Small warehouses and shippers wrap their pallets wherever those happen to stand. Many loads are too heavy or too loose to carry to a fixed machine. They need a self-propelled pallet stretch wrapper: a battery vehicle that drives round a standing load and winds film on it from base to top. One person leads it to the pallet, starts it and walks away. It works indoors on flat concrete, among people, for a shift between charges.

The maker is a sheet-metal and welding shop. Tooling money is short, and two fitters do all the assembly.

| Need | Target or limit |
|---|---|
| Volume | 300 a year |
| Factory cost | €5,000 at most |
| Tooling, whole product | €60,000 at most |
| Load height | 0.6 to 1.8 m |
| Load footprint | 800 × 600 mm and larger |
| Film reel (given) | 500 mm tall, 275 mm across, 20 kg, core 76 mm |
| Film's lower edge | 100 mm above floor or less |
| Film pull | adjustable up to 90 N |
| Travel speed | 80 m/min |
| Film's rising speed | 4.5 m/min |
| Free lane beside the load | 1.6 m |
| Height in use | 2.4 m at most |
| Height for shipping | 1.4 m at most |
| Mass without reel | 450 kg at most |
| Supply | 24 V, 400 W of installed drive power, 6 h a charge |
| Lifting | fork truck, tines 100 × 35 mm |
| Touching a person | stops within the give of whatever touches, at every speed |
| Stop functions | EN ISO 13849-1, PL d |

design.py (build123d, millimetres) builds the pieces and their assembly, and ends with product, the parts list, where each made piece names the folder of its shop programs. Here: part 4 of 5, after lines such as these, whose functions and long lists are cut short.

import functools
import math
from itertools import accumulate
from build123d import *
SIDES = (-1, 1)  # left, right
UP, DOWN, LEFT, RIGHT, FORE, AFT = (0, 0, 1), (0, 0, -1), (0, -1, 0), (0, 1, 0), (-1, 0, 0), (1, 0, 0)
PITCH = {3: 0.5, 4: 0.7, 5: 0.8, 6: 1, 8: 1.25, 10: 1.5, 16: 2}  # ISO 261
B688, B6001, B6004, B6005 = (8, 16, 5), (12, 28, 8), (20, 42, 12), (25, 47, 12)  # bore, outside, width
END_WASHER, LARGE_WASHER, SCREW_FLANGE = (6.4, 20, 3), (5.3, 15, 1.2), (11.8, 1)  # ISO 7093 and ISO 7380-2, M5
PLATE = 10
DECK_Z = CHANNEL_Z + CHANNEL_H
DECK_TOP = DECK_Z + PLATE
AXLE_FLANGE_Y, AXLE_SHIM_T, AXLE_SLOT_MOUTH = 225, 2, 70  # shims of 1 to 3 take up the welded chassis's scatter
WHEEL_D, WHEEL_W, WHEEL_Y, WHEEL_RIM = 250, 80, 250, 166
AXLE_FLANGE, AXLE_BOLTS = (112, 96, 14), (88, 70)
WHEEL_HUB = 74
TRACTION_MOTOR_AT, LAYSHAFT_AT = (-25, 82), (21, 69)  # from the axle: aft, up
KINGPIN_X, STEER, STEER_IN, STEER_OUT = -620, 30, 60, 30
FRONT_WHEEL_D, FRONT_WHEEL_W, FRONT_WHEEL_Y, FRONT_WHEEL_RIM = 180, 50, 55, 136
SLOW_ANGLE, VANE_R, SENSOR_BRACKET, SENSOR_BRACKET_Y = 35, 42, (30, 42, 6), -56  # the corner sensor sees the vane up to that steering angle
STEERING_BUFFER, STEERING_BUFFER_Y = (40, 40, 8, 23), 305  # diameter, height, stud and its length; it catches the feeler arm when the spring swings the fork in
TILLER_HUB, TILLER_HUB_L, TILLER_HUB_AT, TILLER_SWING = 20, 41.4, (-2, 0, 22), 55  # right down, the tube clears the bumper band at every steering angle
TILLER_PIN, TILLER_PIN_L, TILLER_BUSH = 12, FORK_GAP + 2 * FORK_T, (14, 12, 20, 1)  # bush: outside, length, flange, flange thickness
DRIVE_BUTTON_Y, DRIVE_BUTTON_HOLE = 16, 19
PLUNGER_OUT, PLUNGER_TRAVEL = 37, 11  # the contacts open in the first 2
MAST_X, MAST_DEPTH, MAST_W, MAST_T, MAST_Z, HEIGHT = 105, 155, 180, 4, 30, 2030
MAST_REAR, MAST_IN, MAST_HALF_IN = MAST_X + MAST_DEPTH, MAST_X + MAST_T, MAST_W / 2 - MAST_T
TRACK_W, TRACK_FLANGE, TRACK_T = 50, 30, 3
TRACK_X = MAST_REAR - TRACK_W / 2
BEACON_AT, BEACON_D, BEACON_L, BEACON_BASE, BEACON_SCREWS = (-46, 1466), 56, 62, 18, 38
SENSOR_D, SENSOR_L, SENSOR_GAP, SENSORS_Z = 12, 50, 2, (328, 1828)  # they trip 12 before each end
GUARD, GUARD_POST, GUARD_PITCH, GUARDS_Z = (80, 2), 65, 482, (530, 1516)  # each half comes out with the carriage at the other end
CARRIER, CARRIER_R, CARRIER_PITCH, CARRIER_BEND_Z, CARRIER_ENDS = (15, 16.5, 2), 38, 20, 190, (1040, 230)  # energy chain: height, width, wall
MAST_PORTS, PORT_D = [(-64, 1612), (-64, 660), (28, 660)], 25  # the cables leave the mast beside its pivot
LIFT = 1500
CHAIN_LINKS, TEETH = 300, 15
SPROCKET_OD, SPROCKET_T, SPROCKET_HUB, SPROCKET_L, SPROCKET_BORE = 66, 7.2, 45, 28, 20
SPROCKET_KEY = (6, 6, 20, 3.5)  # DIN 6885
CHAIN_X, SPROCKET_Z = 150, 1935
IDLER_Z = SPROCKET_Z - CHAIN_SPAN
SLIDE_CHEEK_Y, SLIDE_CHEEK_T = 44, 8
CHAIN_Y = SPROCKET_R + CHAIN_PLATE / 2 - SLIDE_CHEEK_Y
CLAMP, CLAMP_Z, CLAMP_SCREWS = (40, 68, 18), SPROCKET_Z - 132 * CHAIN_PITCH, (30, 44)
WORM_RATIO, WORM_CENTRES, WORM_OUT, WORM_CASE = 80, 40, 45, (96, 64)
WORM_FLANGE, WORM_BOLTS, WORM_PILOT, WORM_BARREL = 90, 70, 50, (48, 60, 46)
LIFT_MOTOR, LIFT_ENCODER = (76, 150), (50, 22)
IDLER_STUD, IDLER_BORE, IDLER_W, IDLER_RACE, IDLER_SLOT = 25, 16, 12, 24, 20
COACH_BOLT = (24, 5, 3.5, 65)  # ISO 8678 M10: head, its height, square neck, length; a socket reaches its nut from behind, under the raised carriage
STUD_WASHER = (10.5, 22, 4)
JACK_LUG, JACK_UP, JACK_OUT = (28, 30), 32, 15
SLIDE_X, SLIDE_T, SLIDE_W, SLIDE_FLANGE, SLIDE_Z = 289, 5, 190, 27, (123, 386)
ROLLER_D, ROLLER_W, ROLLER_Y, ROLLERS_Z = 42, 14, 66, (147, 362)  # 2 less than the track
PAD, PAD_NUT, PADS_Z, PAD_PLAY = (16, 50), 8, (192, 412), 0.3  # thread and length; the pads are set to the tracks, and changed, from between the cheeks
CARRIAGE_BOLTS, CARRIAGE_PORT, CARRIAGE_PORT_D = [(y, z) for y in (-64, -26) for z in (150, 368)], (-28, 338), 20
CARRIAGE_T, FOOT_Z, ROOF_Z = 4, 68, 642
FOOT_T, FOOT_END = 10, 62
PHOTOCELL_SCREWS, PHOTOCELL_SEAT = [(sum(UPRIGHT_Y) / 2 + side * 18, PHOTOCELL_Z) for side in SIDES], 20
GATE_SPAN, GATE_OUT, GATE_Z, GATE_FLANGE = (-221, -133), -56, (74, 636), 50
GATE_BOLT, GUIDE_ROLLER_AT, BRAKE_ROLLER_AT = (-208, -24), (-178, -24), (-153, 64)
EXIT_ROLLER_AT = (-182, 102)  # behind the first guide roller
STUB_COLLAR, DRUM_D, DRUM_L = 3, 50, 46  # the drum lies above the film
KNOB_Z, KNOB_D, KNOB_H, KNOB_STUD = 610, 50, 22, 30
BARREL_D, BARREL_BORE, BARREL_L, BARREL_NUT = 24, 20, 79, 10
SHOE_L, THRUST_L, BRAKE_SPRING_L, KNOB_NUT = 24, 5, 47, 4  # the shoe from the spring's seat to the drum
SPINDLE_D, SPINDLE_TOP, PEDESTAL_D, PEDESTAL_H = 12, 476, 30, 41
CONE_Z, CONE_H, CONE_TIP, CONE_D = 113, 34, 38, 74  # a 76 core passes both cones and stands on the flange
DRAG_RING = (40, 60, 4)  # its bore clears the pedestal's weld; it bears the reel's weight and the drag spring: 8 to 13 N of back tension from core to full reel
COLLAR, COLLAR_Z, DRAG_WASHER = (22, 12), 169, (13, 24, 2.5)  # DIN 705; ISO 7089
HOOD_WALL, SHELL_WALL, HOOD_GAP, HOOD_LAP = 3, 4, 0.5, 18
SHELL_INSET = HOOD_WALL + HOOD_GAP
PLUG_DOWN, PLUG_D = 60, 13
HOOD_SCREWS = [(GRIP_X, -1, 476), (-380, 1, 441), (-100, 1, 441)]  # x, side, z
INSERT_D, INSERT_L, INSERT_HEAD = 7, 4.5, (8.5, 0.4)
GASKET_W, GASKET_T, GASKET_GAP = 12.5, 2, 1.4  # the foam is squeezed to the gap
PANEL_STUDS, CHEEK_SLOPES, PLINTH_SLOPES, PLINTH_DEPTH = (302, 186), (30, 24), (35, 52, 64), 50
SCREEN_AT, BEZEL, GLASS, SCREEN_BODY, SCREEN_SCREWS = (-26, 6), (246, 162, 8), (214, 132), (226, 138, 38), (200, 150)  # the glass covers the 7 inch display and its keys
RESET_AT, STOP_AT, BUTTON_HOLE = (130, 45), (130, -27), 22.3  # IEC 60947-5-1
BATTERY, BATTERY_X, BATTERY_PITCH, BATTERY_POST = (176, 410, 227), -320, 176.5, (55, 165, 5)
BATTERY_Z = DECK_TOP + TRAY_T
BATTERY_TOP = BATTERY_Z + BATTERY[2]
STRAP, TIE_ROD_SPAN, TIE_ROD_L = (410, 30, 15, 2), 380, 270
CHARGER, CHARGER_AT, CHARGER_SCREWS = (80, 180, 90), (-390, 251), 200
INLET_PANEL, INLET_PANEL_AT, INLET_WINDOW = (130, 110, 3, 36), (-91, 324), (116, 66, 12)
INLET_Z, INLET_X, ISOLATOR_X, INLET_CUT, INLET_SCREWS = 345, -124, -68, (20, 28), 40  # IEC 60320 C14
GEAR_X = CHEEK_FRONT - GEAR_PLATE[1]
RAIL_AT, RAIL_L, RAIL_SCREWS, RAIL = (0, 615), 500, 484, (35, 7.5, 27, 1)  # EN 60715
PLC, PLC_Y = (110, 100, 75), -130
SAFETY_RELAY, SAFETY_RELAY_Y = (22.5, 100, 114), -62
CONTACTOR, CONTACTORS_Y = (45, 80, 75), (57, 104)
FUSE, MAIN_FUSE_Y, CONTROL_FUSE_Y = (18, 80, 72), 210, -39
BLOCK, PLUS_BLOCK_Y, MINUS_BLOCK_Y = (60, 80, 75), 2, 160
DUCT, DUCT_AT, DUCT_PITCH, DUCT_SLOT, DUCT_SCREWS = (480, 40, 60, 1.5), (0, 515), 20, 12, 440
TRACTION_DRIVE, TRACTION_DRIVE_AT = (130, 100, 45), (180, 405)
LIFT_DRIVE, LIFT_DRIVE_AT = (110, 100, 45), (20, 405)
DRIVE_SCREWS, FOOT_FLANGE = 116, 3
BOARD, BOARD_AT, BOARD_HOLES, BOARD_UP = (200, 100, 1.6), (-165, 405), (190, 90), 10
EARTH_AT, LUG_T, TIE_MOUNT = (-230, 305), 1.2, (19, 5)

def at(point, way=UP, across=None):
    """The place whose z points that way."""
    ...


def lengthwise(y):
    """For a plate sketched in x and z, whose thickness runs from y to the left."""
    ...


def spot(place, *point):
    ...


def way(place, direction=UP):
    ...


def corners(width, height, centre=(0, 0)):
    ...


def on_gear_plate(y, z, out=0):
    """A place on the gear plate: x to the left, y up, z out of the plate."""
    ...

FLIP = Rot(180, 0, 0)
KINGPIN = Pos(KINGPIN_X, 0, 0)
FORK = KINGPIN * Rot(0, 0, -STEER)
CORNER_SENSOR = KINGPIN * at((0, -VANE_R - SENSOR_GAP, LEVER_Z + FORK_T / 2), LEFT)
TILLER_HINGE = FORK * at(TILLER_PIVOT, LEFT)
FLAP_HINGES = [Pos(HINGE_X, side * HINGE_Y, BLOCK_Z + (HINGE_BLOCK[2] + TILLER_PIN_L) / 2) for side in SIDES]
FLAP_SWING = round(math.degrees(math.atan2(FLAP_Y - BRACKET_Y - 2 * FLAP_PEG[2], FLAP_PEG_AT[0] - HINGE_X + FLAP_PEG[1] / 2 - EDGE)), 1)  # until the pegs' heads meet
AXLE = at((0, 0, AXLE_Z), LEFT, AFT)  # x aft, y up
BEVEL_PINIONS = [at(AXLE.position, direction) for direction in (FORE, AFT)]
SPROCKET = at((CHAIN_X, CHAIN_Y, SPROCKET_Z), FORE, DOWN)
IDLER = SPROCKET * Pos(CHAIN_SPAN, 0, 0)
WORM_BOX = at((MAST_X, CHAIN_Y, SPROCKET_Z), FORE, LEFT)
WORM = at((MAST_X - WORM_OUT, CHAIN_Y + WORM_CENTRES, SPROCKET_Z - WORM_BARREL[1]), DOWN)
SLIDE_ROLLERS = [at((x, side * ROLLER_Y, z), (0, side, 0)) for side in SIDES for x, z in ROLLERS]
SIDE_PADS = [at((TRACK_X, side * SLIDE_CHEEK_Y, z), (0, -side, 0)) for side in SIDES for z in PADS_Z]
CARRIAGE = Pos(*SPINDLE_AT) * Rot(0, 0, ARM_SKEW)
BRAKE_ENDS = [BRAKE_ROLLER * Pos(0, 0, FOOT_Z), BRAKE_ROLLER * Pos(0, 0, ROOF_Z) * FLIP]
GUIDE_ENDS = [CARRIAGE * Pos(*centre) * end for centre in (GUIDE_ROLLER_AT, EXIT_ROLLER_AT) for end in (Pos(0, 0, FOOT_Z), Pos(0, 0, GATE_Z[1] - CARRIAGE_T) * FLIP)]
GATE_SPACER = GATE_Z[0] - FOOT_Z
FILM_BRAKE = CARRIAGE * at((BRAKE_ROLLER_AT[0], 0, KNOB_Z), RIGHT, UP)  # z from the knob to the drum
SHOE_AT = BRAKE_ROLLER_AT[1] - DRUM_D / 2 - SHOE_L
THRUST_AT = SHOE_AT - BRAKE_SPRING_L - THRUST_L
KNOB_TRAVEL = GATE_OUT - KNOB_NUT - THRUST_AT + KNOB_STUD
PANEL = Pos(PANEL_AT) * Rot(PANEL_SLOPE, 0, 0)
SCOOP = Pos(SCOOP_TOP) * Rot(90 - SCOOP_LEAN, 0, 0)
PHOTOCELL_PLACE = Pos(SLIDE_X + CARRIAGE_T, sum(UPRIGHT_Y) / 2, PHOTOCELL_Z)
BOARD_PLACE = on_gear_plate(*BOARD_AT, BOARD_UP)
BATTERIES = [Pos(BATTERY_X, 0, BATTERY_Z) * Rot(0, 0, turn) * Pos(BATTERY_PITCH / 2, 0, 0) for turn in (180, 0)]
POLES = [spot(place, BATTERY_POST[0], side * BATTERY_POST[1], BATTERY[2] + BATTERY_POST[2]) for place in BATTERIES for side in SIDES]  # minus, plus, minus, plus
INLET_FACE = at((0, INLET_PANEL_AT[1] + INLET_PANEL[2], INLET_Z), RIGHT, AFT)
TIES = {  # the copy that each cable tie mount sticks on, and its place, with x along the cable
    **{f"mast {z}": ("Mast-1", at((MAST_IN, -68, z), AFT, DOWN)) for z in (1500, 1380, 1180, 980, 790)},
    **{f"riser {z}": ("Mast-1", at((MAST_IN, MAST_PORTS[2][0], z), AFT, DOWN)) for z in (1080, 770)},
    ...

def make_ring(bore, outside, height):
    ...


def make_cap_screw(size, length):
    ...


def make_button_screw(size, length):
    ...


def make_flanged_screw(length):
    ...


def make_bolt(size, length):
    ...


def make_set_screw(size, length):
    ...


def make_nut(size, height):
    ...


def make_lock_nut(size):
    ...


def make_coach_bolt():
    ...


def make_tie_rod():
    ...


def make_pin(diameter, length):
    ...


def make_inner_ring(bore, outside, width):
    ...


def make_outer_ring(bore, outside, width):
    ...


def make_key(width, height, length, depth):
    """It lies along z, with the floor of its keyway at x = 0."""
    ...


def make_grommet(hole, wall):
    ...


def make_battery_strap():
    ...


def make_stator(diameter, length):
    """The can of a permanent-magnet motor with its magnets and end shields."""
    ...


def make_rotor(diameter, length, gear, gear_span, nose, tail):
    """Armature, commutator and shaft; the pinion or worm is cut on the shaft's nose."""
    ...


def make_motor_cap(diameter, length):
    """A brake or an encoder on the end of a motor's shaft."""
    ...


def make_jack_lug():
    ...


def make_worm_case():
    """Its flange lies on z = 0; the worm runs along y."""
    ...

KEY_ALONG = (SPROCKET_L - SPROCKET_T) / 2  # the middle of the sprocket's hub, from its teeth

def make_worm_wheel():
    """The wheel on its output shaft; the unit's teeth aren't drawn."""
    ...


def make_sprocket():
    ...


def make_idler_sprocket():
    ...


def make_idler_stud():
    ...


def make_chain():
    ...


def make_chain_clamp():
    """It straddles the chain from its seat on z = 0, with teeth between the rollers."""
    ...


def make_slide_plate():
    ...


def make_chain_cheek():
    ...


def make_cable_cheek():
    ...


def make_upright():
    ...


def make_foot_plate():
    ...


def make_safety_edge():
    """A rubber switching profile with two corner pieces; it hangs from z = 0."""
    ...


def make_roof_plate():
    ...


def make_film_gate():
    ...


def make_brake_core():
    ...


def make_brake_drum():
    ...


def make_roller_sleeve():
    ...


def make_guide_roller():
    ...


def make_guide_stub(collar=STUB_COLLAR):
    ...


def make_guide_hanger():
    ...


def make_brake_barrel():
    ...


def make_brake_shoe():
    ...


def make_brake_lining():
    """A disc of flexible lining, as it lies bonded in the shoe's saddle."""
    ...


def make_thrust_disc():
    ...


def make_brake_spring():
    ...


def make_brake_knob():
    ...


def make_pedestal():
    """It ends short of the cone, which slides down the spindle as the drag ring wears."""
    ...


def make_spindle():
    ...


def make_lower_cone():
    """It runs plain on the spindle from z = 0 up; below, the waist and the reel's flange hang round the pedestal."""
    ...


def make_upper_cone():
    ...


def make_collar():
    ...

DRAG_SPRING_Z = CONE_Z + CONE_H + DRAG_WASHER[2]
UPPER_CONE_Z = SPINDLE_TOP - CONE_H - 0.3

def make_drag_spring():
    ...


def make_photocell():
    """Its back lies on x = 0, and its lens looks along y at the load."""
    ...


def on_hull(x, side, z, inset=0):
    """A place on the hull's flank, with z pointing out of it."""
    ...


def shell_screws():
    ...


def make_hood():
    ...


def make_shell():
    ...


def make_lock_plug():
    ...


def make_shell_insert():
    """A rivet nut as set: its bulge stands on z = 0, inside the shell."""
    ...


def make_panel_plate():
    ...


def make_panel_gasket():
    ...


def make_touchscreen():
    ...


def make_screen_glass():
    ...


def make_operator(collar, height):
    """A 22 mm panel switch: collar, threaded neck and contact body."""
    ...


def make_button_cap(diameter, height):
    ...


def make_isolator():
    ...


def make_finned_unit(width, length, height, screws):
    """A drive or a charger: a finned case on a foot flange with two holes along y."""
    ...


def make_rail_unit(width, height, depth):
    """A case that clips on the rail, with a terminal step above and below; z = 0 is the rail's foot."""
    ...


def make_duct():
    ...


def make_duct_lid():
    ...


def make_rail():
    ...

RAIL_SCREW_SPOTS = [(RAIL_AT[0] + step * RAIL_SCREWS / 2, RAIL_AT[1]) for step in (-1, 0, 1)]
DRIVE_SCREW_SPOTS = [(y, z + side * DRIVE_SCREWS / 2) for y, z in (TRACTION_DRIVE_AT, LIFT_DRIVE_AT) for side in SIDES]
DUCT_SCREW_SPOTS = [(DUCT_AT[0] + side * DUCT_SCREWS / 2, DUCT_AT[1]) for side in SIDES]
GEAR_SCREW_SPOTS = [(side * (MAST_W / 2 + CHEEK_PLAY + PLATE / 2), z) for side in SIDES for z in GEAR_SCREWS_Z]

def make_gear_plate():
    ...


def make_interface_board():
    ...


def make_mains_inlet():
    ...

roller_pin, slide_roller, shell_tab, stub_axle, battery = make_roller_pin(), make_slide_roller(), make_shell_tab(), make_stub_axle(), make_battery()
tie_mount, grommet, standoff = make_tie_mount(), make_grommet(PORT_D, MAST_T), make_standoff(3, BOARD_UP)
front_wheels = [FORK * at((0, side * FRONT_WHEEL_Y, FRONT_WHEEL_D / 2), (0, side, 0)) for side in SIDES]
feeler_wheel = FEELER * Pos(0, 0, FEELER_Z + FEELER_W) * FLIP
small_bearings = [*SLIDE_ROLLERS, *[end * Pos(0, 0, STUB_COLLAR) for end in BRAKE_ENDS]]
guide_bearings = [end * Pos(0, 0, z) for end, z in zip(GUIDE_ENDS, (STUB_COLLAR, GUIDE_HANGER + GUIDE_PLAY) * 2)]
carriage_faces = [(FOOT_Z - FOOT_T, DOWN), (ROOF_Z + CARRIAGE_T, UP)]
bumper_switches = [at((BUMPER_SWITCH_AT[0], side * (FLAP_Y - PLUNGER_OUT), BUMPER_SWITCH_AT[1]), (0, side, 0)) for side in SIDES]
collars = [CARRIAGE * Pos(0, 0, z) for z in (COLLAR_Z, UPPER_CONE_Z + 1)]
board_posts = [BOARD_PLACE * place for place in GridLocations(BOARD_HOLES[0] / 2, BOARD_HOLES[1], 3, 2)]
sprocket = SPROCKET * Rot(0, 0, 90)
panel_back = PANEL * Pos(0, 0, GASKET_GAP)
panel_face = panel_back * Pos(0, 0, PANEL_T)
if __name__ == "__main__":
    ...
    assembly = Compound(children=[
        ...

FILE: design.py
        at((KINGPIN_X, SENSOR_BRACKET_Y - SENSOR_BRACKET[2], CORNER_SENSOR.position.Z), LEFT) * make_nut(SENSOR_D, 6),  # Sensor nut-3
        *[at((MAST_X, y, z), AFT) * grommet for y, z in MAST_PORTS],  # Grommet

        WORM_BOX * make_worm_case(),  # Worm gearbox case-1
        WORM_BOX * make_worm_wheel(),  # Worm wheel-1
        WORM * make_stator(*LIFT_MOTOR),  # Lift motor stator-1
        WORM * make_rotor(*LIFT_MOTOR, 18, (-WORM_BARREL[1] - 20, 20 - WORM_BARREL[1]), WORM_BARREL[1] + 40, LIFT_ENCODER[1] - 6),  # Lift motor rotor-1
        WORM * Pos(0, 0, LIFT_MOTOR[1]) * make_motor_cap(*LIFT_ENCODER),  # Lift encoder-1
        *[at((MAST_IN, y, z), AFT) * make_cap_screw(6, 16) for y, z in corners(WORM_BOLTS, WORM_BOLTS, (CHAIN_Y, SPROCKET_Z))],  # Gearbox screw
        sprocket * make_sprocket(),  # Drive sprocket-1
        sprocket * Pos(SPROCKET_BORE / 2 - SPROCKET_KEY[3], 0, KEY_ALONG) * make_key(*SPROCKET_KEY),  # Sprocket key-1
        sprocket * at((0, SPROCKET_BORE / 2 + 12, SPROCKET_L / 2), RIGHT) * make_set_screw(6, 12),  # Sprocket set screw-1
        SPROCKET * make_chain(),  # Lift chain-1
        IDLER * Rot(0, 0, 90 - 180 / TEETH) * make_idler_sprocket(),  # Idler sprocket-1
        IDLER * Pos(0, 0, -IDLER_W / 2) * make_ring(IDLER_BORE, IDLER_RACE, IDLER_W),  # Idler bearing inner-1
        at((MAST_IN, CHAIN_Y, IDLER_Z), AFT) * make_idler_stud(),  # Idler stud-1
        at((MAST_X, CHAIN_Y, IDLER_Z), FORE, UP) * make_coach_bolt(),  # Stud bolt-1
        IDLER * FLIP * Pos(0, 0, IDLER_W / 2) * make_ring(*STUD_WASHER),  # Stud washer-1
        IDLER * FLIP * Pos(0, 0, IDLER_W / 2 + STUD_WASHER[2]) * make_nut(10, 8.4),  # Stud nut-1
        Pos(MAST_IN, CHAIN_Y, IDLER_Z + JACK_UP - PLATE / 2) * make_jack_lug(),  # Jack lug-1
        Pos(MAST_IN + JACK_OUT, CHAIN_Y, IDLER_Z + IDLER_STUD / 2 + 40) * make_bolt(8, 40),  # Chain tension screw-1
        Pos(MAST_IN + JACK_OUT, CHAIN_Y, IDLER_Z + JACK_UP + PLATE / 2) * make_nut(8, 4),  # Tension lock nut-1

        make_slide_plate(),  # Slide plate-1
        lengthwise(-SLIDE_CHEEK_Y) * make_chain_cheek(),  # Chain cheek-1
        lengthwise(SLIDE_CHEEK_Y + SLIDE_CHEEK_T) * make_cable_cheek(),  # Cable cheek-1
        *[place * roller_pin for place in SLIDE_ROLLERS],  # Roller pin
        *[place * Pos(0, 0, B6001[2]) * FLIP * slide_roller for place in SLIDE_ROLLERS],  # Slide roller
        *[place * make_outer_ring(*B6001) for place in small_bearings],  # Small bearing outer
        *[place * make_inner_ring(*B6001) for place in small_bearings],  # Small bearing inner
        *[place * Pos(0, 0, SLIDE_CHEEK_Y - MAST_HALF_IN + TRACK_T + PAD_PLAY + PAD[1]) * make_bolt(*PAD) for place in SIDE_PADS],  # Side pad
        *[place * make_nut(PAD[0], PAD_NUT) for place in SIDE_PADS],  # Pad lock nut
        *[place * Pos(0, 0, B6001[2]) * make_ring(*LARGE_WASHER) for place in SLIDE_ROLLERS],  # Pin washer
        *[place * Pos(0, 0, B6001[2] + LARGE_WASHER[2]) * make_button_screw(5, 10) for place in SLIDE_ROLLERS],  # Pin screw
        Pos(CHAIN_X, 0, CLAMP_Z) * lengthwise(-SLIDE_CHEEK_Y) * make_chain_clamp(),  # Chain clamp-1
        *[at((x, -SLIDE_CHEEK_Y - SLIDE_CHEEK_T, z), LEFT) * make_button_screw(5, 20) for x, z in corners(*CLAMP_SCREWS, (CHAIN_X, CLAMP_Z))],  # Clamp screw

        make_upright(),  # Carriage upright-1
        *[at((SLIDE_X + CARRIAGE_T, y, z), AFT) * make_cap_screw(8, 20) for y, z in CARRIAGE_BOLTS],  # Carriage screw
        *[at((SLIDE_X - SLIDE_T, y, z), FORE) * make_lock_nut(8) for y, z in CARRIAGE_BOLTS],  # Carriage nut
        at((SLIDE_X + CARRIAGE_T, *CARRIAGE_PORT), FORE) * make_grommet(CARRIAGE_PORT_D, CARRIAGE_T),  # Carriage grommet-1
        CARRIAGE * Pos(0, 0, FOOT_Z - FOOT_T) * make_foot_plate(),  # Foot plate-1
        CARRIAGE * Pos(0, 0, FOOT_Z - FOOT_T) * make_safety_edge(),  # Safety edge-1
        CARRIAGE * Pos(0, 0, ROOF_Z) * make_roof_plate(),  # Roof plate-1
        CARRIAGE * make_film_gate(),  # Film gate-1
        *[CARRIAGE * Pos(x, y, z) * make_ring(6.4, 16, GATE_SPACER) for (x, y), z in ((GATE_BOLT, FOOT_Z), (GATE_BOLT, GATE_Z[1]), (GUIDE_ROLLER_AT, GATE_Z[1]))],  # Gate spacer
        *[CARRIAGE * at((x, y, z), out) * make_button_screw(6, 30) for z, out in carriage_faces for x, y in (GATE_BOLT, BRAKE_ROLLER_AT)],  # Roller screw
        *[CARRIAGE * at((*GATE_BOLT, z), out) * make_lock_nut(6) for z, out in ((GATE_Z[0] + CARRIAGE_T, UP), (GATE_Z[1] - CARRIAGE_T, DOWN))],  # Gate nut
        *[place * stub_axle for place in BRAKE_ENDS],  # Stub axle
        BRAKE_ENDS[1] * Pos(0, 0, STUB_COLLAR) * make_brake_drum(),  # Brake drum-1
        BRAKE_ENDS[0] * Pos(0, 0, STUB_COLLAR) * make_brake_core(),  # Brake roller core-1
        BRAKE_ENDS[0] * Pos(0, 0, STUB_COLLAR + 1) * make_roller_sleeve(),  # Roller sleeve-1
        *[place * Pos(0, 0, STUB_COLLAR) * make_guide_roller() for place in GUIDE_ENDS[::2]],  # Guide roller
        *[place * make_outer_ring(*B688) for place in guide_bearings],  # Guide bearing outer
        *[place * make_inner_ring(*B688) for place in guide_bearings],  # Guide bearing inner
        *[place * make_guide_stub() for place in GUIDE_ENDS[::2]],  # Guide stub
        *[place * make_guide_hanger() for place in GUIDE_ENDS[1::2]],  # Guide hanger
        GUIDE_ENDS[3] * FLIP * make_ring(5.3, 16, GATE_SPACER + CARRIAGE_T),  # Stub spacer-1
        *[CARRIAGE * at((x, y, z), out) * make_button_screw(5, 25) for z, out in carriage_faces for x, y in (GUIDE_ROLLER_AT, EXIT_ROLLER_AT)],  # Stub screw
        FILM_BRAKE * Pos(0, 0, GATE_OUT + CARRIAGE_T) * make_brake_barrel(),  # Brake barrel-1
        FILM_BRAKE * Pos(0, 0, SHOE_AT) * make_brake_shoe(),  # Brake shoe-1
        FILM_BRAKE * Pos(0, 0, SHOE_AT) * make_brake_lining(),  # Brake lining-1
        FILM_BRAKE * Pos(0, 0, THRUST_AT + THRUST_L) * make_brake_spring(),  # Brake spring-1
        FILM_BRAKE * Pos(0, 0, THRUST_AT) * make_thrust_disc(),  # Thrust disc-1
        FILM_BRAKE * Pos(0, 0, THRUST_AT - KNOB_STUD) * FLIP * make_brake_knob(),  # Brake knob-1
        FILM_BRAKE * Pos(0, 0, GATE_OUT) * FLIP * make_nut(8, KNOB_NUT),  # Knob lock nut-1
        CARRIAGE * Pos(0, 0, FOOT_Z) * make_pedestal(),  # Spindle pedestal-1
        CARRIAGE * Pos(0, 0, FOOT_Z) * make_spindle(),  # Reel spindle-1
        CARRIAGE * Pos(0, 0, FOOT_Z - FOOT_T) * FLIP * make_button_screw(6, 20),  # Spindle screw-1
        CARRIAGE * Pos(0, 0, FOOT_Z) * make_ring(*DRAG_RING),  # Drag ring-1
        CARRIAGE * Pos(0, 0, CONE_Z) * make_lower_cone(),  # Lower cone-1
        CARRIAGE * Pos(0, 0, CONE_Z + CONE_H) * make_ring(*DRAG_WASHER),  # Drag washer-1
        CARRIAGE * Pos(0, 0, DRAG_SPRING_Z) * make_drag_spring(),  # Drag spring-1
        *[place * make_collar() for place in collars],  # Set collar
        *[place * at((0, -SPINDLE_D / 2 - 6, COLLAR[1] / 2), LEFT) * make_set_screw(6, 6) for place in collars],  # Collar set screw
        CARRIAGE * Pos(0, 0, UPPER_CONE_Z) * make_upper_cone(),  # Upper cone-1
        CARRIAGE * Pos(0, 0, SPINDLE_TOP) * make_ring(*END_WASHER),  # End washer-1
        CARRIAGE * Pos(0, 0, SPINDLE_TOP + END_WASHER[2]) * make_button_screw(6, 12),  # End screw-1
        PHOTOCELL_PLACE * make_photocell(),  # Photocell-1
        *[at((SLIDE_X + CARRIAGE_T + PHOTOCELL_SEAT, y, z), AFT) * make_cap_screw(4, 25) for y, z in PHOTOCELL_SCREWS],  # Photocell screw

        make_shell(),  # Shell-1
        *[place * make_flanged_screw(10) for place in shell_screws()],  # Shell screw
        make_hood(),  # Hood-1
        *[on_hull(*screw) * make_flanged_screw(12) for screw in HOOD_SCREWS],  # Hood screw
        *[on_hull(*screw) * Pos(0, 0, -SHELL_INSET - SHELL_WALL - 0.1) * FLIP * make_shell_insert() for screw in HOOD_SCREWS],  # Shell insert
        SCOOP * Pos(0, -PLUG_DOWN) * make_lock_plug(),  # Hole plug-1
        PANEL * Pos(0, 0, (GASKET_GAP - GASKET_T) / 2) * make_panel_gasket(),  # Panel gasket-1
        panel_back * make_panel_plate(),  # Panel plate-1
        *[panel_back * Pos(x, y) * FLIP * make_pin(4, 12) for x, y in corners(*PANEL_STUDS)],  # Weld stud
        *[PANEL * Pos(x, y, -HOOD_WALL) * FLIP * make_ring(4.3, 9, 0.8) for x, y in corners(*PANEL_STUDS)],  # Panel washer
        *[PANEL * Pos(x, y, -HOOD_WALL - 0.8) * FLIP * make_lock_nut(4) for x, y in corners(*PANEL_STUDS)],  # Panel nut
        panel_face * Pos(*SCREEN_AT) * make_touchscreen(),  # Touchscreen-1
        panel_face * Pos(*SCREEN_AT, BEZEL[2] - 3) * make_screen_glass(),  # Screen glass-1
        *[panel_back * Pos(x, y) * FLIP * make_button_screw(4, 6) for x, y in corners(*SCREEN_SCREWS, SCREEN_AT)],  # Screen screw
        panel_face * Pos(*RESET_AT) * make_operator(29, 9),  # Reset button-1
        panel_face * Pos(*RESET_AT, 9) * make_button_cap(23, 3),  # Reset cap-1
        panel_face * Pos(*STOP_AT) * make_operator(30, 20),  # Emergency stop-1
        panel_face * Pos(*STOP_AT, 20) * make_button_cap(38, 12),  # Emergency stop button-1
        *[place * make_ring(22, 28, 6) for place in (panel_back * Pos(*RESET_AT, -6), panel_back * Pos(*STOP_AT, -6), INLET_FACE * Pos(ISOLATOR_X, 0, -INLET_PANEL[2] - 6))],  # Ring nut

        *[place * battery for place in BATTERIES],  # Battery
        *[Pos(pole) * Pos(0, 0, LUG_T) * make_bolt(8, 12) for pole in POLES],  # Pole bolt
        Pos(BATTERY_X, 0, BATTERY_TOP + STRAP[2] / 2) * make_battery_strap(),  # Battery strap-1
        *[Pos(BATTERY_X + side * TIE_ROD_SPAN / 2, 0, DECK_Z + TIE_ROD_L) * make_tie_rod() for side in SIDES],  # Tie rod
        *[Pos(BATTERY_X + side * TIE_ROD_SPAN / 2, 0, z) * make_lock_nut(8) for z in (BATTERY_Z, BATTERY_TOP + STRAP[2]) for side in SIDES],  # Rod nut
        Pos(*CHARGER_AT, DECK_TOP) * Rot(0, 0, 90) * make_finned_unit(*CHARGER, CHARGER_SCREWS),  # Charger-1
        *[Pos(CHARGER_AT[0] + side * CHARGER_SCREWS / 2, CHARGER_AT[1], DECK_TOP + FOOT_FLANGE) * make_button_screw(5, 12) for side in SIDES],  # Charger screw
        INLET_FACE * Pos(INLET_X, 0, 0) * make_mains_inlet(),  # Mains inlet-1
        *[INLET_FACE * Pos(INLET_X, side * INLET_SCREWS / 2, 3) * make_cap_screw(3, 6) for side in SIDES],  # Inlet screw
        INLET_FACE * Pos(ISOLATOR_X, 0, 0) * make_isolator(),  # Main switch-1
        Pos(GEAR_X, 0, 0) * make_gear_plate(),  # Electrical plate-1
        *[on_gear_plate(y, z) * make_button_screw(5, 12) for y, z in GEAR_SCREW_SPOTS],  # Plate screw
        on_gear_plate(*RAIL_AT) * make_rail(),  # DIN rail-1
        *[on_gear_plate(y, z, RAIL[3]) * make_button_screw(5, 8) for y, z in RAIL_SCREW_SPOTS],  # Rail screw
        on_gear_plate(PLC_Y, RAIL_AT[1]) * make_rail_unit(*PLC),  # PLC-1
        on_gear_plate(SAFETY_RELAY_Y, RAIL_AT[1]) * make_rail_unit(*SAFETY_RELAY),  # Safety relay-1
        *[on_gear_plate(y, RAIL_AT[1]) * make_rail_unit(*CONTACTOR) for y in CONTACTORS_Y],  # Contactor
        on_gear_plate(MAIN_FUSE_Y, RAIL_AT[1]) * make_rail_unit(*FUSE),  # Main fuse-1
        on_gear_plate(CONTROL_FUSE_Y, RAIL_AT[1]) * make_rail_unit(*FUSE),  # Control fuse-1
        *[on_gear_plate(y, RAIL_AT[1]) * make_rail_unit(*BLOCK) for y in (PLUS_BLOCK_Y, MINUS_BLOCK_Y)],  # Distribution block
        on_gear_plate(*DUCT_AT) * make_duct(),  # Wiring duct-1
        on_gear_plate(*DUCT_AT, DUCT[2]) * make_duct_lid(),  # Duct lid-1
        *[on_gear_plate(y, z, DUCT[3]) * make_button_screw(5, 8) for y, z in DUCT_SCREW_SPOTS],  # Duct screw
        Pos(*EARTH_AT, DECK_TOP + LUG_T) * make_ring(5.3, 10, 0.6),  # Earth lock washer-1
        Pos(*EARTH_AT, DECK_TOP + LUG_T + 0.6) * make_button_screw(5, 8),  # Earth screw-1
        *[place * tie_mount for _, place in TIES.values()],  # Tie mount
        on_gear_plate(*TRACTION_DRIVE_AT) * make_finned_unit(*TRACTION_DRIVE, DRIVE_SCREWS),  # Traction controller-1
        on_gear_plate(*LIFT_DRIVE_AT) * make_finned_unit(*LIFT_DRIVE, DRIVE_SCREWS),  # Lift controller-1

        *[on_gear_plate(y, z, FOOT_FLANGE) * make_button_screw(5, 8) for y, z in DRIVE_SCREW_SPOTS],  # Controller screw
        BOARD_PLACE * make_interface_board(),  # Interface board-1
        *[place * Pos(0, 0, -BOARD_UP) * standoff for place in board_posts],  # Standoff
        *[place * Pos(0, 0, BOARD[2]) * make_cap_screw(3, 6) for place in board_posts],  # Board screw
    ])

    GREY, BLACK, ZINC = "#55585a paint", "#1b1a1c paint", "zinc steel"
    MILD, STRONG, FREE_CUTTING, SHEET, ACETAL = "mild steel S235", "structural steel S355", "free-cutting steel 11SMnPb30", "steel DC01", "acetal (POM)"
    TRANSAXLE = "transaxle gearbox 25:1 with differential, 24 V 300 W 2900 rpm motor, 10 N m spring brake with latching hand release and its cut-out switch, and encoder"
    ENERGY_CHAIN = f"energy chain {CARRIER[0]} x {CARRIER[1]}, R{CARRIER_R}, with end links"
    GEARMOTOR = "self-locking worm gearbox 80:1 with 24 V 100 W 2300 rpm motor and encoder"

    def made(material, finish, *names):
        return {name: {"folder": name.lower().replace(" ", "_"), "material": material, "finish": finish} for name in names}

    def standard(size, *names, **more):
        return {name: {"bought": size, **more} for name in names}

    def unit(name, material, finish, grams, *threads):
        return {"bought": name, "material": material, "finish": finish, "grams": grams, **({"threads": list(threads)} if threads else {})}

    def thread(size, start, end, centre=(0, 0), pitch=None, male=False):
        return {"male": male, "d": size, "pitch": pitch or PITCH[size], "from": [*centre, start], "to": [*centre, end]}

    def cross_thread(size, outside, inside, z):
        return {"male": False, "d": size, "pitch": PITCH[size], "from": [0, outside, z], "to": [0, inside, z]}

    def copies(name, first, last=None):
        return [f"{name}-{number}" for number in (range(1, first + 1) if last is None else range(first, last + 1))]

    def one(*names, number=1):
        return [f"{name}-{number}" for name in names]

    def rings(name, *numbers):
        return [f"{name} bearing {ring}-{number}" for number in numbers for ring in ("outer", "inner")]

    def joined(how, copy, *others):
        return [[copy, other, how] for other in others]

    def hinge(name, on, moves, place, **more):
        return {"name": name, "type": "hinge", "on": on, "moves": moves, "at": place.position, "axis": way(place), **more}

    def put(names, origin=None, travel=40, **more):
        return {"put": [names] if isinstance(names, str) else names, **({"from": origin, "travel": travel} if origin else {}), **more}

    def group(name, *steps):
        return {"group": name, "steps": list(steps)}

    def mounts(*bases):
        return [f"Tie mount-{number}" for number, (base, _) in enumerate(TIES.values(), 1) if base in bases]

    def idle_wheel_steps(name, parts, place, number):
        return [group(name, put(parts), put(rings("Wheel", 2 * number - 1), -way(place)), put(rings("Wheel", 2 * number), way(place))),
                put(f"@{name}", path=[way(place) * (FRONT_WHEEL_W + 5), (0, 0, -200)]), put(f"Axle washer-{number}", way(place), 20), put(f"Axle screw-{number}", way(place), 20)]

    pieces = {
        **made(MILD, GREY, "Deck", "Side skirt", "Fork channel", "Floor plate", "Front bulkhead", "Rear bulkhead", "Axle plate", "Tail plate", "Mast cheek", "Cover tab", "Anchor post", "Cable post",
               "Fork crown", "Fork cheek", "Sensor bracket", "Tiller tube", "Tiller hub", "Tiller lug", "Spring peg", "Steering stop", "Buffer lug", "Feeler flange", "Feeler block",
               "Mast", "Track", "Nut pad", "Head plate", "Jack lug", "Buffer bridge", "Slide plate", "Chain cheek", "Cable cheek", "Bumper flap", "Flap knuckle", "Flap peg", "Hinge block", "Switch bracket"),
        **made(STRONG, GREY, "Kingpin", "Front axle", "Feeler arm", "Roller pin"),
        **made(SHEET, GREY, "Battery tray", "Inlet panel", "Mast cap", "Panel plate", "Chain guard"),
        **made(MILD, BLACK, "Carriage upright", "Foot plate", "Roof plate", "Film gate", "Brake barrel", "Spindle pedestal"),
        **made(MILD, ZINC, "Steering lever", "Lever post", "Bumper strip", "Chain clamp", "Axle shim", "Shell tab", "Steering housing", "Kingpin spacer", "Battery strap", "Electrical plate"),
        **made(FREE_CUTTING, ZINC, "Feeler axle", "Idler stud", "Stub axle", "Guide stub", "Guide hanger", "Thrust disc"),
        **made("steel C45", "blackened steel", "Brake drum"),
        **made("alloy steel 42CrMo4", "blackened steel", "Reel spindle"),
        **made("aluminium 6063-T6", "#4a4c4a anodised aluminium", "Guide roller"),
        **made(ACETAL, "black plastic", "Slide roller", "Lower cone", "Upper cone"),
        **made("aluminium 6061-T6", "aluminium", "Brake shoe", "Brake roller core"),
        **made("spring steel", "blackened steel", "Steering spring", "Tiller spring", "Bumper spring", "Brake spring", "Drag spring"),
        **made("rubber NBR", "black rubber", "Roller sleeve"),
        **made("PC-ABS", "#55585a plastic", "Lower head half", "Upper head half"),
        **made("foam", "black rubber", "Panel gasket"),  # closed-cell EPDM
        **made("PC", "#1b1a1c plastic", "Bumper band"),
        **made("HDPE", "#55585c plastic", "Shell"),
        **made("ABS", "#00838a plastic", "Hood"),
        **made("ABS", "#222224 plastic", "Head cover"),
        **made("FR4", "green plastic", "Interface board"),

        "Transaxle case": unit(TRANSAXLE, "aluminium", "aluminium", 3600, *[thread(10, side * AXLE_FLANGE_Y, side * (AXLE_FLANGE_Y - AXLE_FLANGE[2]), hole) for side in SIDES for hole in corners(*AXLE_BOLTS)]),
        "Differential": unit(TRANSAXLE, "steel", "steel", 2000),
        "Bevel pinion": unit(TRANSAXLE, "steel", "steel", 16),
        "Layshaft": unit(TRANSAXLE, "steel", "steel", 650),
        "Half shaft": unit(TRANSAXLE, "steel", "steel", 1230, thread(8, WHEEL_Y + WHEEL_HUB - 0.5, WHEEL_Y + WHEEL_HUB - 20.5)),
        "Axle bearing outer": unit(TRANSAXLE, "steel", "steel", 55),
        "Axle bearing inner": unit(TRANSAXLE, "steel", "steel", 25),
        "Axle seal": unit(TRANSAXLE, "rubber NBR", "black rubber", 12),
        "Traction motor stator": unit(TRANSAXLE, "steel", "black paint", 2800),
        "Traction motor rotor": unit(TRANSAXLE, "steel", "copper", 2100),
        "Traction brake": unit(TRANSAXLE, "steel", ZINC, 1700),
        "Brake release lever": unit(TRANSAXLE, "steel", ZINC, 70),
        "Traction encoder": unit(TRANSAXLE, "PA6", "black plastic", 50),
        "Wheel key": unit("parallel key DIN 6885 A 8x7x40", "steel C45", "steel", 17),
        "Sprocket key": unit("parallel key DIN 6885 A 6x6x20", "steel C45", "steel", 5),
        "Drive wheel": unit("non-marking drive wheel 250 x 80, keyed bore 25, 400 kg", "cast iron", BLACK, 5600),
        "Drive tyre": unit("non-marking drive wheel 250 x 80, keyed bore 25, 400 kg", "rubber", "black rubber", 2500),
        "Front wheel": unit("non-marking wheel 180 x 50 for 6004 bearings, 300 kg", "PA6", "black plastic", 330),
        "Front tyre": unit("non-marking wheel 180 x 50 for 6004 bearings, 300 kg", "rubber", "black rubber", 600),
        "Feeler wheel": unit("foam-tyred wheel 320 x 100 for 6004 bearings", "PA6", "black plastic", 1050),
        "Feeler tyre": unit("foam-tyred wheel 320 x 100 for 6004 bearings", "rubber", "black rubber", 1700),
        "Hub washer": unit("shaft end washer 8.4 x 36 x 3", "steel", ZINC, 23),
        "Axle washer": unit("large washer ISO 7093 M8", "steel", ZINC, 6),
        "End washer": unit("shaft end washer 6.4 x 20 x 3", "steel", "blackened steel", 7),
        "Stud washer": unit("hardened washer 10.5 x 22 x 4", "steel C45", "blackened steel", 9),
        **dict.fromkeys(("Tab washer", "Pin washer"), unit("large washer ISO 7093 M5", "steel", ZINC, 1.5)),
        **dict.fromkeys(("Tiller bush", "Flap bush"), unit("flanged plain bush 12 x 14 x 12", "PA6", "grey plastic", 1)),
        **dict.fromkeys(("Tiller pin", "Tiller stop", "Flap pin"), unit("shoulder screw ISO 7379 12 x 60, M10", "steel", ZINC, 78, thread(10, -TILLER_PIN_L, -TILLER_PIN_L - 16, male=True))),
        "Tiller buffer": unit("polyurethane buffer sleeve 25 x 28 for a 12 pin, 90 Shore A", "TPU", "black rubber", 13),
        **{name: unit(f"flanged button head screw ISO 7380-2 M5 x {length}", "steel", ZINC, 3, thread(5, 0, -length, male=True)) for name, length in (("Shell screw", 10), ("Hood screw", 12))},
        "Side pad": unit("polyamide hexagon screw DIN 933 M16 x 50", "PA6", "white plastic", 16, thread(PAD[0], 0, -PAD[1], male=True)),  # its tip runs on the greased track
        "Safety edge": unit("pressure-sensitive safety edge ISO 13856-2, 15 x 20, 4-wire, self-adhesive, 24 V", "rubber EPDM", "black rubber", 130),
        "Brake lining": unit("woven friction lining disc 32 x 3, friction 0.4, 250 C", "phenolic laminate", "brown plastic", 4),
        "Drag ring": unit("friction washer 40 x 60 x 4", "phenolic laminate", "#2a2623 plastic", 9),
        "Drive button": unit("push button 19 mm, momentary, 24 V 2 A", "stainless steel", "stainless steel", 22, thread(DRIVE_BUTTON_HOLE, 0, -14, pitch=1, male=True)),
        "Drive button nut": unit("panel nut M19 x 1", "brass", "nickel", 4, thread(DRIVE_BUTTON_HOLE, 0, 3, pitch=1)),
        "Bumper switch": unit("plunger switch M12, 2 positive-opening NC contacts, M12 plug, 24 V 3 A", "PA6", "black plastic", 45, thread(SENSOR_D, 0, 22, pitch=1, male=True)),
        "Switch plunger": unit("plunger switch M12, 2 positive-opening NC contacts, M12 plug, 24 V 3 A", "steel", "steel", 17),
        "Lifting eye": unit("eye bolt DIN 580 M10", "steel", ZINC, 100, thread(10, 0, -17, male=True)),
        "Rubber buffer": unit("rubber buffer 20 x 20 with M6 stud", "rubber", "black rubber", 14, thread(6, 0, -12, male=True)),
        "Steering buffer": unit("rubber buffer 40 x 40 with M8 stud, 70 Shore A", "rubber", "black rubber", 85, thread(STEERING_BUFFER[2], 0, -STEERING_BUFFER[3], male=True)),
        "Beacon base": unit("flashing LED beacon 24 V 2 W", "ABS", "black plastic", 45, *[thread(4, 0, 10, (side * BEACON_SCREWS / 2, 0)) for side in SIDES]),
        "Beacon lens": unit("flashing LED beacon 24 V 2 W", "PC", "#b5121b plastic", 18),
        **dict.fromkeys(("Limit sensor", "Corner sensor"), unit("inductive proximity sensor M12, 4 mm, PNP, 24 V", "brass", "nickel", 30, thread(SENSOR_D, 0, SENSOR_L - 8, pitch=1, male=True))),
        "Grommet": unit("rubber grommet for a 25 hole in 4 sheet", "rubber EPDM", "black rubber", 3),
        "Carriage grommet": unit("rubber grommet for a 20 hole in 4 sheet", "rubber EPDM", "black rubber", 2),
        "Bulkhead grommet": unit("rubber grommet for a 50 hole in 10 plate", "rubber EPDM", "black rubber", 9),
        "Edge trim": unit("rubber grommet strip for 10 plate", "rubber EPDM", "black rubber", 8),
        "Tube plug": unit("ribbed rubber plug for 35 x 35 x 2 tube, pierced for the cable", "rubber EPDM", "black rubber", 13),
        "Mast shim": unit("slotted shim 35 x 35 x 1 for M10", "stainless steel", "stainless steel", 8),
        "Stud bolt": unit("cup head bolt with a short square neck, ISO 8678 M10 x 65", "steel", ZINC, 51, thread(10, 26 - COACH_BOLT[3], -COACH_BOLT[3], male=True)),
        "Stub spacer": unit("spacer sleeve 5.3 x 16 x 10", "steel", "blackened steel", 14),
        "Worm gearbox case": unit(GEARMOTOR, "aluminium", "aluminium", 1100, *[thread(6, 0, WORM_OUT - WORM_CASE[1] / 2, hole) for hole in corners(WORM_BOLTS, WORM_BOLTS)]),
        "Worm wheel": unit(GEARMOTOR, "steel", "bronze", 750),
        "Lift motor stator": unit(GEARMOTOR, "steel", "black paint", 1500),
        "Lift motor rotor": unit(GEARMOTOR, "steel", "copper", 1400),
        "Lift encoder": unit(GEARMOTOR, "PA6", "black plastic", 50),
        "Drive sprocket": unit("sprocket 08B-1, 15 teeth, bore 20, keyway 6", "steel C45", "steel", 341, cross_thread(6, SPROCKET_HUB / 2, SPROCKET_BORE / 2, SPROCKET_L / 2)),
        "Idler sprocket": unit("idler sprocket 08B-1, 15 teeth, with sealed ball bearing, bore 16", "steel C45", "steel", 140),
        "Idler bearing inner": unit("idler sprocket 08B-1, 15 teeth, with sealed ball bearing, bore 16", "steel", "steel", 24),
        "Lift chain": unit(f"roller chain 08B-1, simplex, {CHAIN_LINKS} pitches", "steel", "steel", 2690),
        "Energy chain": unit(ENERGY_CHAIN, "PA6", "black plastic", 130),
        "Energy chain end": unit(ENERGY_CHAIN, "PA6", "black plastic", 1),
        "Guard post": unit(f"hexagon standoff M4 x {GUARD_POST}, male and female", "steel", ZINC, 21, thread(4, 0, -MAST_T, male=True), thread(4, GUARD_POST, GUARD_POST - 7)),
        "Kingpin shim": unit("shim ring 25 x 31 x 1", "steel", "steel", 2),
        "Earth lock washer": unit("serrated lock washer DIN 6798 A5.3", "steel", ZINC, 0.3),
        "Gate spacer": unit("spacer sleeve 6.4 x 16 x 6", "steel", "blackened steel", 8),
        "Brake knob": unit("fluted knob 50 with M8 x 30 stud", "PA6", "black plastic", 45, thread(8, 0, -KNOB_STUD, male=True)),
        "Set collar": unit("set collar DIN 705 A12", "steel", "blackened steel", 24, cross_thread(6, -COLLAR[0] / 2, -SPINDLE_D / 2, COLLAR[1] / 2)),
        "Photocell": unit("diffuse photoelectric sensor, 2 m, PNP, 24 V", "ABS", "black plastic", 70),
        "Shell insert": {**unit("knurled rivet nut M5, thin head", "aluminium", "aluminium", 1, thread(5, -INSERT_L, 1.3)), "set": True},
        "Hole plug": unit("snap-in hole plug 13", "PA6", "#00838a plastic", 1),
        "Weld stud": unit("weld stud M4 x 12", "steel", "steel", 1, thread(4, 0, 12, male=True)),
        "Touchscreen": unit("7 inch colour touchscreen, 24 V 7 W", "ABS", "#222224 plastic", 750, *[thread(4, 0, 6, hole) for hole in corners(*SCREEN_SCREWS)]),
        "Screen glass": unit("7 inch colour touchscreen, 24 V 7 W", "glass", "#3b4650 plastic", 140),
        "Reset button": unit("push button 22 mm, blue, 1 NO, 24 V 3 A", "PA6", "black plastic", 28, thread(22, 0, -16, pitch=1.5, male=True)),
        "Reset cap": unit("push button 22 mm, blue, 1 NO, 24 V 3 A", "PA6", "#1f8fb0 plastic", 2),
        "Emergency stop": unit("emergency stop 22 mm, mushroom, twist release, 2 NC, 24 V 3 A", "PA6", "yellow plastic", 38, thread(22, 0, -16, pitch=1.5, male=True)),
        "Emergency stop button": unit("emergency stop 22 mm, mushroom, twist release, 2 NC, 24 V 3 A", "PA6", "#e0453c plastic", 12),
        "Main switch": unit("rotary battery isolator 22 mm, 24 V 40 A", "PA6", "red plastic", 80, thread(22, 0, -16, pitch=1.5, male=True)),
        "Ring nut": unit("ring nut M22 x 1.5", "PA6", "black plastic", 2, thread(22, 0, 6, pitch=1.5)),
        "Battery": unit("AGM battery 12 V 130 Ah", "ABS", "#b9bcbd plastic", 38000, *[thread(8, BATTERY[2] + BATTERY_POST[2], BATTERY[2] - 10, (BATTERY_POST[0], side * BATTERY_POST[1])) for side in SIDES]),
        "Charger": unit("high-frequency battery charger, 100 to 240 V in, 24 V 12 A out, fused, with drive-off interlock relay", "aluminium", "aluminium", 1700),
        "Mains inlet": unit("IEC 60320 C14 inlet, 250 V 10 A", "PA6", "black plastic", 12),
        "DIN rail": unit("DIN rail EN 60715 35 x 7.5", "steel", ZINC, 180),
        "PLC": unit("PLC 24 V 6 W, 14 inputs, 6 outputs, CAN and Ethernet", "ABS", "#46525c plastic", 420),
        "Safety relay": unit("safety relay PL e, 24 V 2 W, two channels with cross-fault detection, for 4-wire edges, monitored reset, 3 NO 6 A", "PA6", "yellow plastic", 190),
        "Contactor": unit("DC contactor 63 A with mirror contact, coil 24 V 5 W with varistor", "PA6", "#d5d6d2 plastic", 400),
        "Main fuse": unit("fuse holder 10 x 38 with 30 A fuse", "PA6", "#d5d6d2 plastic", 70),
        "Control fuse": unit("fuse holder 10 x 38 with 2 A fuse", "PA6", "#d5d6d2 plastic", 70),
        "Distribution block": unit("distribution terminal block, 80 A, 6 ways", "PA6", "grey plastic", 150),
        "Wiring duct": unit("slotted wiring duct 40 x 60", "PVC", "grey plastic", 90),
        "Duct lid": unit("lid for wiring duct 40", "PVC", "grey plastic", 50),
        "Tie mount": unit("self-adhesive cable tie mount 19 x 19", "PA6", "black plastic", 1),
        "Traction controller": unit("DC motor controller 24 V 45 A peak, brake output, CAN, enable input with dynamic braking", "aluminium", "#24406e paint", 650),
        "Lift controller": unit("DC motor controller 24 V 15 A peak, CAN, enable input with dynamic braking", "aluminium", "#24406e paint", 500),
        "Standoff": unit("hexagon standoff M3 x 10, male and female", "brass", "nickel", 2, thread(3, 0, -6, male=True), thread(3, BOARD_UP, BOARD_UP - 7)),

        **standard("BEARING 6005", "Kingpin bearing outer", "Kingpin bearing inner"),
        **standard("BEARING 6004", "Wheel bearing outer", "Wheel bearing inner"),
        **standard("BEARING 6001", "Small bearing outer", "Small bearing inner"),
        **standard("BEARING 688", "Guide bearing outer", "Guide bearing inner"),
        # Screws into metal on wheels, steering, bumper, lift and carriage go in with medium thread lock; it crazes polycarbonate, so the band screws have a dry nylon patch instead
        **standard("ISO4017 M10x25", "Axle bolt", "Mast bolt"),
        **standard("ISO4017 M8x20", "Feeler clamp bolt"),
        **standard("ISO4017 M8x12", "Pole bolt"),
        **standard("ISO4017 M8x40", "Chain tension screw"),
        **standard("ISO4762 M8x20", "Housing screw", "Feeler screw", "Carriage screw"),
        **standard("ISO4762 M6x16", "Gearbox screw"),
        **standard("ISO7380 M6x20", "Spindle screw"),
        **standard("ISO7380 M5x55", "Head screw"),
        **standard("ISO4762 M4x25", "Photocell screw"),
        **standard("ISO4762 M4x12", "Beacon screw"),
        **standard("ISO4762 M3x6", "Inlet screw", "Board screw"),
        **standard("ISO7380 M8x16", "Hub screw", "Axle screw"),
        **standard("ISO7380 M6x30", "Roller screw", finish="blackened steel"),
        **standard("ISO7380 M6x12", "End screw", finish="blackened steel"),
        **standard("ISO7380 M5x25", "Stub screw", finish="blackened steel"),
        **standard("ISO7380 M5x20", "Block screw", "Clamp screw"),
        **standard("ISO7380 M5x16", "Band screw", "Bridge screw"),
        **standard("ISO7380 M5x12", "Tab screw", "Charger screw", "Plate screw"),
        **standard("ISO7380 M5x10", "Pin screw"),
        **standard("ISO7380 M5x8", "Rail screw", "Controller screw", "Duct screw", "Earth screw"),
        **standard("ISO7380 M5x10", "Cover screw", finish="blackened steel"),
        **standard("ISO7380 M4x8", "Guard screw"),
        **standard("TAPPING 4.2x9.5", "Loop screw"),
        **standard("TAPPING 4.2x16", "Grip screw"),
        **standard("ISO7380 M4x6", "Screen screw", "Cap screw", "Mast screw", "Lug screw"),
        **standard("ISO4026 M6x12", "Sprocket set screw"),
        **standard("ISO4026 M6x6", "Collar set screw"),
        **standard("ISO4035 M20x1.5", "Kingpin nut"),
        **standard("ISO4035 M12x1", "Sensor nut", "Switch nut"),
        **standard("ISO4035 M16", "Pad lock nut"),
        **standard("ISO4035 M8", "Knob lock nut", "Feeler lock nut", "Tension lock nut"),
        **standard("ISO10511 M4", "Panel nut"),
        **standard("ISO7040 M5", "Bridge nut", "Head nut"),
        **standard("ISO7040 M6", "Gate nut", finish="blackened steel"),
        **standard("ISO7040 M10", "Tiller nut"),
        **standard("ISO4032 M10", "Stud nut"),
        **standard("ISO7040 M8", "Rod nut", "Carriage nut"),
        **standard("ISO7089 M4", "Panel washer"),
        **standard("ISO7089 M5", "Head washer"),
        **standard("ISO7089 M12", "Drag washer", finish="blackened steel"),
        **standard(f"ROD M8x{TIE_ROD_L}", "Tie rod"),
    }

    HANDS = (1, "left"), (2, "right")
    drive_wheel_parts = "Drive wheel", "Drive tyre", "Half shaft", "Axle bearing inner", "Wheel key", "Hub washer", "Hub screw"
    bodies = {
        "frame": ["Deck-1"],
        "differential": ["Differential-1"],
        **{f"bevel pinion {number}": [f"Bevel pinion-{number}"] for number in (1, 2)},
        "left drive wheel": one(*drive_wheel_parts),
        "right drive wheel": one(*drive_wheel_parts, number=2),
        "layshaft": ["Layshaft-1"],
        "traction rotor": ["Traction motor rotor-1"],
        "fork": [*one("Kingpin", "Kingpin spacer", "Kingpin shim", "Fork crown", "Front axle", "Tiller stop", "Steering lever", "Lever post", "Tiller pin", "Tiller buffer", "Feeler flange", "Feeler arm", "Feeler block", "Feeler axle"),
                 *copies("Fork cheek", 2), *copies("Kingpin nut", 2), *copies("Kingpin bearing inner", 2), *copies("Wheel bearing inner", 6), *copies("Axle washer", 3), *copies("Axle screw", 3),
                 *copies("Feeler screw", 3), *copies("Feeler clamp bolt", 2), *copies("Feeler lock nut", 2), *copies("Tiller nut", 2), "Spring peg-1", "Tiller spring-1", *mounts("Fork cheek-1")],
        "left front wheel": one("Front wheel", "Front tyre") + copies("Wheel bearing outer", 2),
        "right front wheel": one("Front wheel", "Front tyre", number=2) + copies("Wheel bearing outer", 3, 4),
        "feeler wheel": one("Feeler wheel", "Feeler tyre") + copies("Wheel bearing outer", 5, 6),
        "tiller": [*one("Tiller tube", "Tiller hub", "Tiller lug", "Tube plug", "Lower head half", "Upper head half"), "Spring peg-2", *copies("Head washer", 4), *copies("Head nut", 2), *copies("Loop screw", 4),
                   *copies("Tiller bush", 2), *copies("Head screw", 2), *copies("Grip screw", 2), *copies("Drive button", 2), *copies("Drive button nut", 2)],
        **{f"{name} flap": [*one("Bumper flap", "Flap knuckle", "Bumper strip", number=number), f"Flap peg-{2 * number}", *copies("Flap bush", 2 * number - 1, 2 * number),
                            *copies("Band screw", 4 * number - 3, 4 * number)] for number, name in HANDS},
        "left plunger": ["Switch plunger-1"],
        "right plunger": ["Switch plunger-2"],
        "sprocket": one("Worm wheel", "Drive sprocket", "Sprocket key", "Sprocket set screw"),
        "lift rotor": ["Lift motor rotor-1"],
        "idler": ["Idler sprocket-1"],
        "carriage": [*one("Slide plate", "Chain cheek", "Cable cheek", "Chain clamp", "Carriage upright", "Foot plate", "Roof plate", "Film gate", "Brake barrel", "Brake shoe", "Brake lining", "Brake spring", "Knob lock nut",
                          "Spindle pedestal", "Reel spindle", "Spindle screw", "Drag washer", "Drag spring", "Drag ring", "Photocell", "Safety edge", "Energy chain end", "End washer", "End screw", "Stub spacer"), "Lug screw-2",
                     *copies("Roller pin", 4), *copies("Small bearing inner", 6), *copies("Side pad", 4), *copies("Pad lock nut", 4), *copies("Pin washer", 4), *copies("Pin screw", 4), *copies("Clamp screw", 4), *copies("Carriage screw", 4),
                     *copies("Gate spacer", 3), *copies("Roller screw", 4), *copies("Stub axle", 2), *copies("Set collar", 2), *copies("Collar set screw", 2), *copies("Photocell screw", 2),
                     *copies("Guide stub", 2), *copies("Guide hanger", 2), *copies("Guide bearing inner", 4), *copies("Stub screw", 4), *copies("Gate nut", 2), *copies("Carriage nut", 4),
                     "Carriage grommet-1", *mounts("Cable cheek-1", "Carriage upright-1")],
        **{f"slide roller {number}": one("Slide roller", "Small bearing outer", number=number) for number in range(1, 5)},
        "brake roller": one("Brake roller core", "Brake drum", "Roller sleeve") + copies("Small bearing outer", 5, 6),
        "guide roller": ["Guide roller-1", *copies("Guide bearing outer", 2)],
        "exit roller": ["Guide roller-2", *copies("Guide bearing outer", 3, 4)],
        "knob": ["Brake knob-1"],
        "thrust disc": ["Thrust disc-1"],
        "lower cone": ["Lower cone-1"],
        "upper cone": ["Upper cone-1"],
    }

    joints = [
        hinge("traction", "frame", "differential", AXLE),
        *[hinge(f"{name} drive wheel", "differential", f"{name} drive wheel", AXLE) for _, name in HANDS],  # the half shafts turn in the cage only in a bend
        *[hinge(f"bevel pinion {number}", "differential", f"bevel pinion {number}", place) for number, place in enumerate(BEVEL_PINIONS, 1)],
        hinge("layshaft", "frame", "layshaft", AXLE * Pos(*LAYSHAFT_AT)),
        hinge("traction rotor", "frame", "traction rotor", AXLE * Pos(*TRACTION_MOTOR_AT)),
        hinge("steering", "frame", "fork", KINGPIN * Pos(0, 0, DECK_Z) * FLIP, range=[-STEER_OUT - STEER, STEER_IN - STEER], holds_by="load"),  # the pallet pushes the feeler against the spring
        hinge("tiller", "fork", "tiller", TILLER_HINGE, range=[0, TILLER_SWING]),
        hinge("left front wheel", "fork", "left front wheel", front_wheels[0]),
        hinge("right front wheel", "fork", "right front wheel", front_wheels[1] * FLIP),
        hinge("feeler wheel", "fork", "feeler wheel", feeler_wheel),
        *[hinge(f"{name} flap", "frame", f"{name} flap", place * turn, range=[0, FLAP_SWING]) for (_, name), place, turn in zip(HANDS, FLAP_HINGES, (Rot(), FLIP))],  # beyond it the band bends on, by 370
        *[{"name": name, "type": "slide", "on": "frame", "moves": name, "at": place.position, "axis": -way(place), "range": [0, PLUNGER_TRAVEL]} for name, place in zip(("left plunger", "right plunger"), bumper_switches)],
        {"name": "lift", "type": "slide", "on": "frame", "moves": "carriage", "at": [TRACK_X, 0, ROLLERS_Z[0]], "axis": UP, "range": [0, LIFT]},  # the limit sensors end it, short of the buffers
        hinge("sprocket", "frame", "sprocket", SPROCKET),
        hinge("lift rotor", "frame", "lift rotor", WORM),
        hinge("idler", "frame", "idler", IDLER),
        *[hinge(f"slide roller {number}", "carriage", f"slide roller {number}", place) for number, place in enumerate(SLIDE_ROLLERS, 1)],
        hinge("brake roller", "carriage", "brake roller", BRAKE_ENDS[0], holds_by=["Brake lining-1", "Brake drum-1"]),
        hinge("guide roller", "carriage", "guide roller", GUIDE_ENDS[0]),
        hinge("exit roller", "carriage", "exit roller", GUIDE_ENDS[2]),
        hinge("film tension", "carriage", "knob", FILM_BRAKE, type="screw", pitch=PITCH[8], range=[-360 * (THRUST_AT - GATE_OUT + 5) / PITCH[8], 360 * KNOB_TRAVEL / PITCH[8]], comes_out=True, holds_by=["Knob lock nut-1", "Brake knob-1"]),
        {"name": "thrust disc", "type": "slide", "on": "carriage", "moves": "thrust disc", "at": spot(FILM_BRAKE, 0, 0, THRUST_AT), "axis": way(FILM_BRAKE), "range": [GATE_OUT + CARRIAGE_T + BARREL_NUT - THRUST_AT, KNOB_TRAVEL + 1]},
        hinge("reel", "carriage", "lower cone", CARRIAGE * Pos(0, 0, CONE_Z), holds_by=["Drag ring-1", "Lower cone-1"]),
        hinge("upper cone", "carriage", "upper cone", CARRIAGE * Pos(0, 0, UPPER_CONE_Z)),
    ]

    guide_stubs = one("Guide stub", "Guide hanger") + one("Guide stub", "Guide hanger", number=2)
    joins = [  # MAG welds, but for the studs behind the panel
        *joined("weld", "Floor plate-1", "Front bulkhead-1", "Rear bulkhead-1"),
        *[join for skirt_copy in copies("Side skirt", 2) for join in joined("weld", skirt_copy, "Floor plate-1", "Front bulkhead-1", "Rear bulkhead-1", *copies("Fork channel", 2))],
        *[join for plate in copies("Axle plate", 2) for join in joined("weld", plate, "Rear bulkhead-1", "Fork channel-2", "Tail plate-1", "Deck-1")],
        *joined("weld", "Deck-1", *copies("Fork channel", 2), *copies("Mast cheek", 2), *one("Tail plate", "Sensor bracket", "Inlet panel", "Anchor post", "Cable post")),
        *joined("weld", "Tail plate-1", *copies("Mast cheek", 2)),
        *[join for cheek in copies("Fork cheek", 2) for join in joined("weld", cheek, *one("Fork crown", "Front axle"))],
        *[join for number, _ in HANDS for join in joined("weld", f"Bumper flap-{number}", f"Flap knuckle-{number}", f"Flap peg-{2 * number}")
          + joined("weld", f"Switch bracket-{number}", f"Hinge block-{number}", f"Flap peg-{2 * number - 1}")],
        ["Kingpin-1", "Fork crown-1", "weld"], ["Lever post-1", "Steering lever-1", "weld"], ["Spring peg-1", "Fork cheek-2", "weld"], ["Spring peg-2", "Tiller lug-1", "weld"],
        *joined("weld", "Tiller tube-1", "Tiller hub-1", "Tiller lug-1"),
        *joined("weld", "Fork channel-1", *one("Steering stop", "Buffer lug")), ["Side skirt-2", "Buffer lug-1", "weld"],
        *joined("weld", "Feeler arm-1", "Feeler flange-1", "Feeler block-1"),
        *joined("weld", "Mast-1", *copies("Track", 2), *copies("Nut pad", 4), *copies("Cover tab", 4), "Head plate-1", "Jack lug-1"),
        *joined("weld", "Chain cheek-1", "Slide plate-1", *copies("Roller pin", 2)),
        *joined("weld", "Cable cheek-1", "Slide plate-1", *copies("Roller pin", 3, 4)),
        *joined("weld", "Foot plate-1", "Carriage upright-1", "Spindle pedestal-1"),
        ["Roof plate-1", "Carriage upright-1", "weld"], ["Brake barrel-1", "Film gate-1", "weld"],
        *joined("weld", "Panel plate-1", *copies("Weld stud", 4)),
        # Outer rings are pressed in; inner rings are only tapped on transition seats, drawn at nominal size, and kept by a nut, screw or shoulder
        *joined("press", "Steering housing-1", *copies("Kingpin bearing outer", 2)),
        *joined("press", "Kingpin-1", *copies("Kingpin bearing inner", 2)),
        *[join for number, wheel in enumerate(("Front wheel-1", "Front wheel-2", "Feeler wheel-1")) for join in joined("press", wheel, *copies("Wheel bearing outer", 2 * number + 1, 2 * number + 2))],
        *joined("press", "Front axle-1", *copies("Wheel bearing inner", 4)),
        *joined("press", "Feeler axle-1", *copies("Wheel bearing inner", 5, 6)),
        *[[seat, ring, "press"] for seat, ring in zip(copies("Slide roller", 4) + one("Brake roller core", "Brake drum"), copies("Small bearing outer", 6))],
        *[[seat, ring, "press"] for seat, ring in zip(copies("Roller pin", 4) + copies("Stub axle", 2), copies("Small bearing inner", 6))],
        *[[seat, ring, "press"] for seat, ring in zip(guide_stubs, copies("Guide bearing inner", 4))],
        *joined("press", "Tiller hub-1", *copies("Tiller bush", 2)), ["Tube plug-1", "Tiller tube-1", "press"], ["Tiller buffer-1", "Tiller stop-1", "press"],
        *[join for number, _ in HANDS for join in joined("press", f"Flap knuckle-{number}", *copies("Flap bush", 2 * number - 1, 2 * number))],
        ["Brake roller core-1", "Brake drum-1", "press"],
        *joined("press", "Guide roller-1", *copies("Guide bearing outer", 2)),
        *joined("press", "Guide roller-2", *copies("Guide bearing outer", 3, 4)),
        *[[insert, "Shell-1", "stake"] for insert in copies("Shell insert", 3)],  # rivet nuts, upset with a pulling tool
        ["Brake roller core-1", "Roller sleeve-1", "glue"], ["Brake lining-1", "Brake shoe-1", "glue"], *joined("glue", "Foot plate-1", *one("Safety edge", "Drag ring")),
        *joined("snap", "Mast-1", *copies("Grommet", len(MAST_PORTS))),
        *joined("snap", "DIN rail-1", *one("PLC", "Safety relay", "Main fuse", "Control fuse"), *copies("Contactor", 2), *copies("Distribution block", 2)),
        *joined("snap", "Deck-1", *copies("Edge trim", 2)),
        ["Bulkhead grommet-1", "Rear bulkhead-1", "snap"], ["Bulkhead grommet-2", "Front bulkhead-1", "snap"],
        ["Carriage grommet-1", "Carriage upright-1", "snap"], ["Hole plug-1", "Hood-1", "snap"], ["Duct lid-1", "Wiring duct-1", "snap"],
        *[[f"Tie mount-{number}", base, "glue"] for number, (base, _) in enumerate(TIES.values(), 1)],
    ]

    flanks = list(zip((1, 2), (LEFT, RIGHT)))
    fork_left, panel_out, brake_in = way(FORK, LEFT), way(PANEL), way(FILM_BRAKE)
    face_mounts = [f"Tie mount-{number}" for number, name in enumerate(TIES, 1) if name.startswith("face")]
    order = [
        put("Floor plate-1"), put(["Front bulkhead-1", "Rear bulkhead-1"], UP),
        *[put(f"Side skirt-{number}", side) for number, side in flanks],
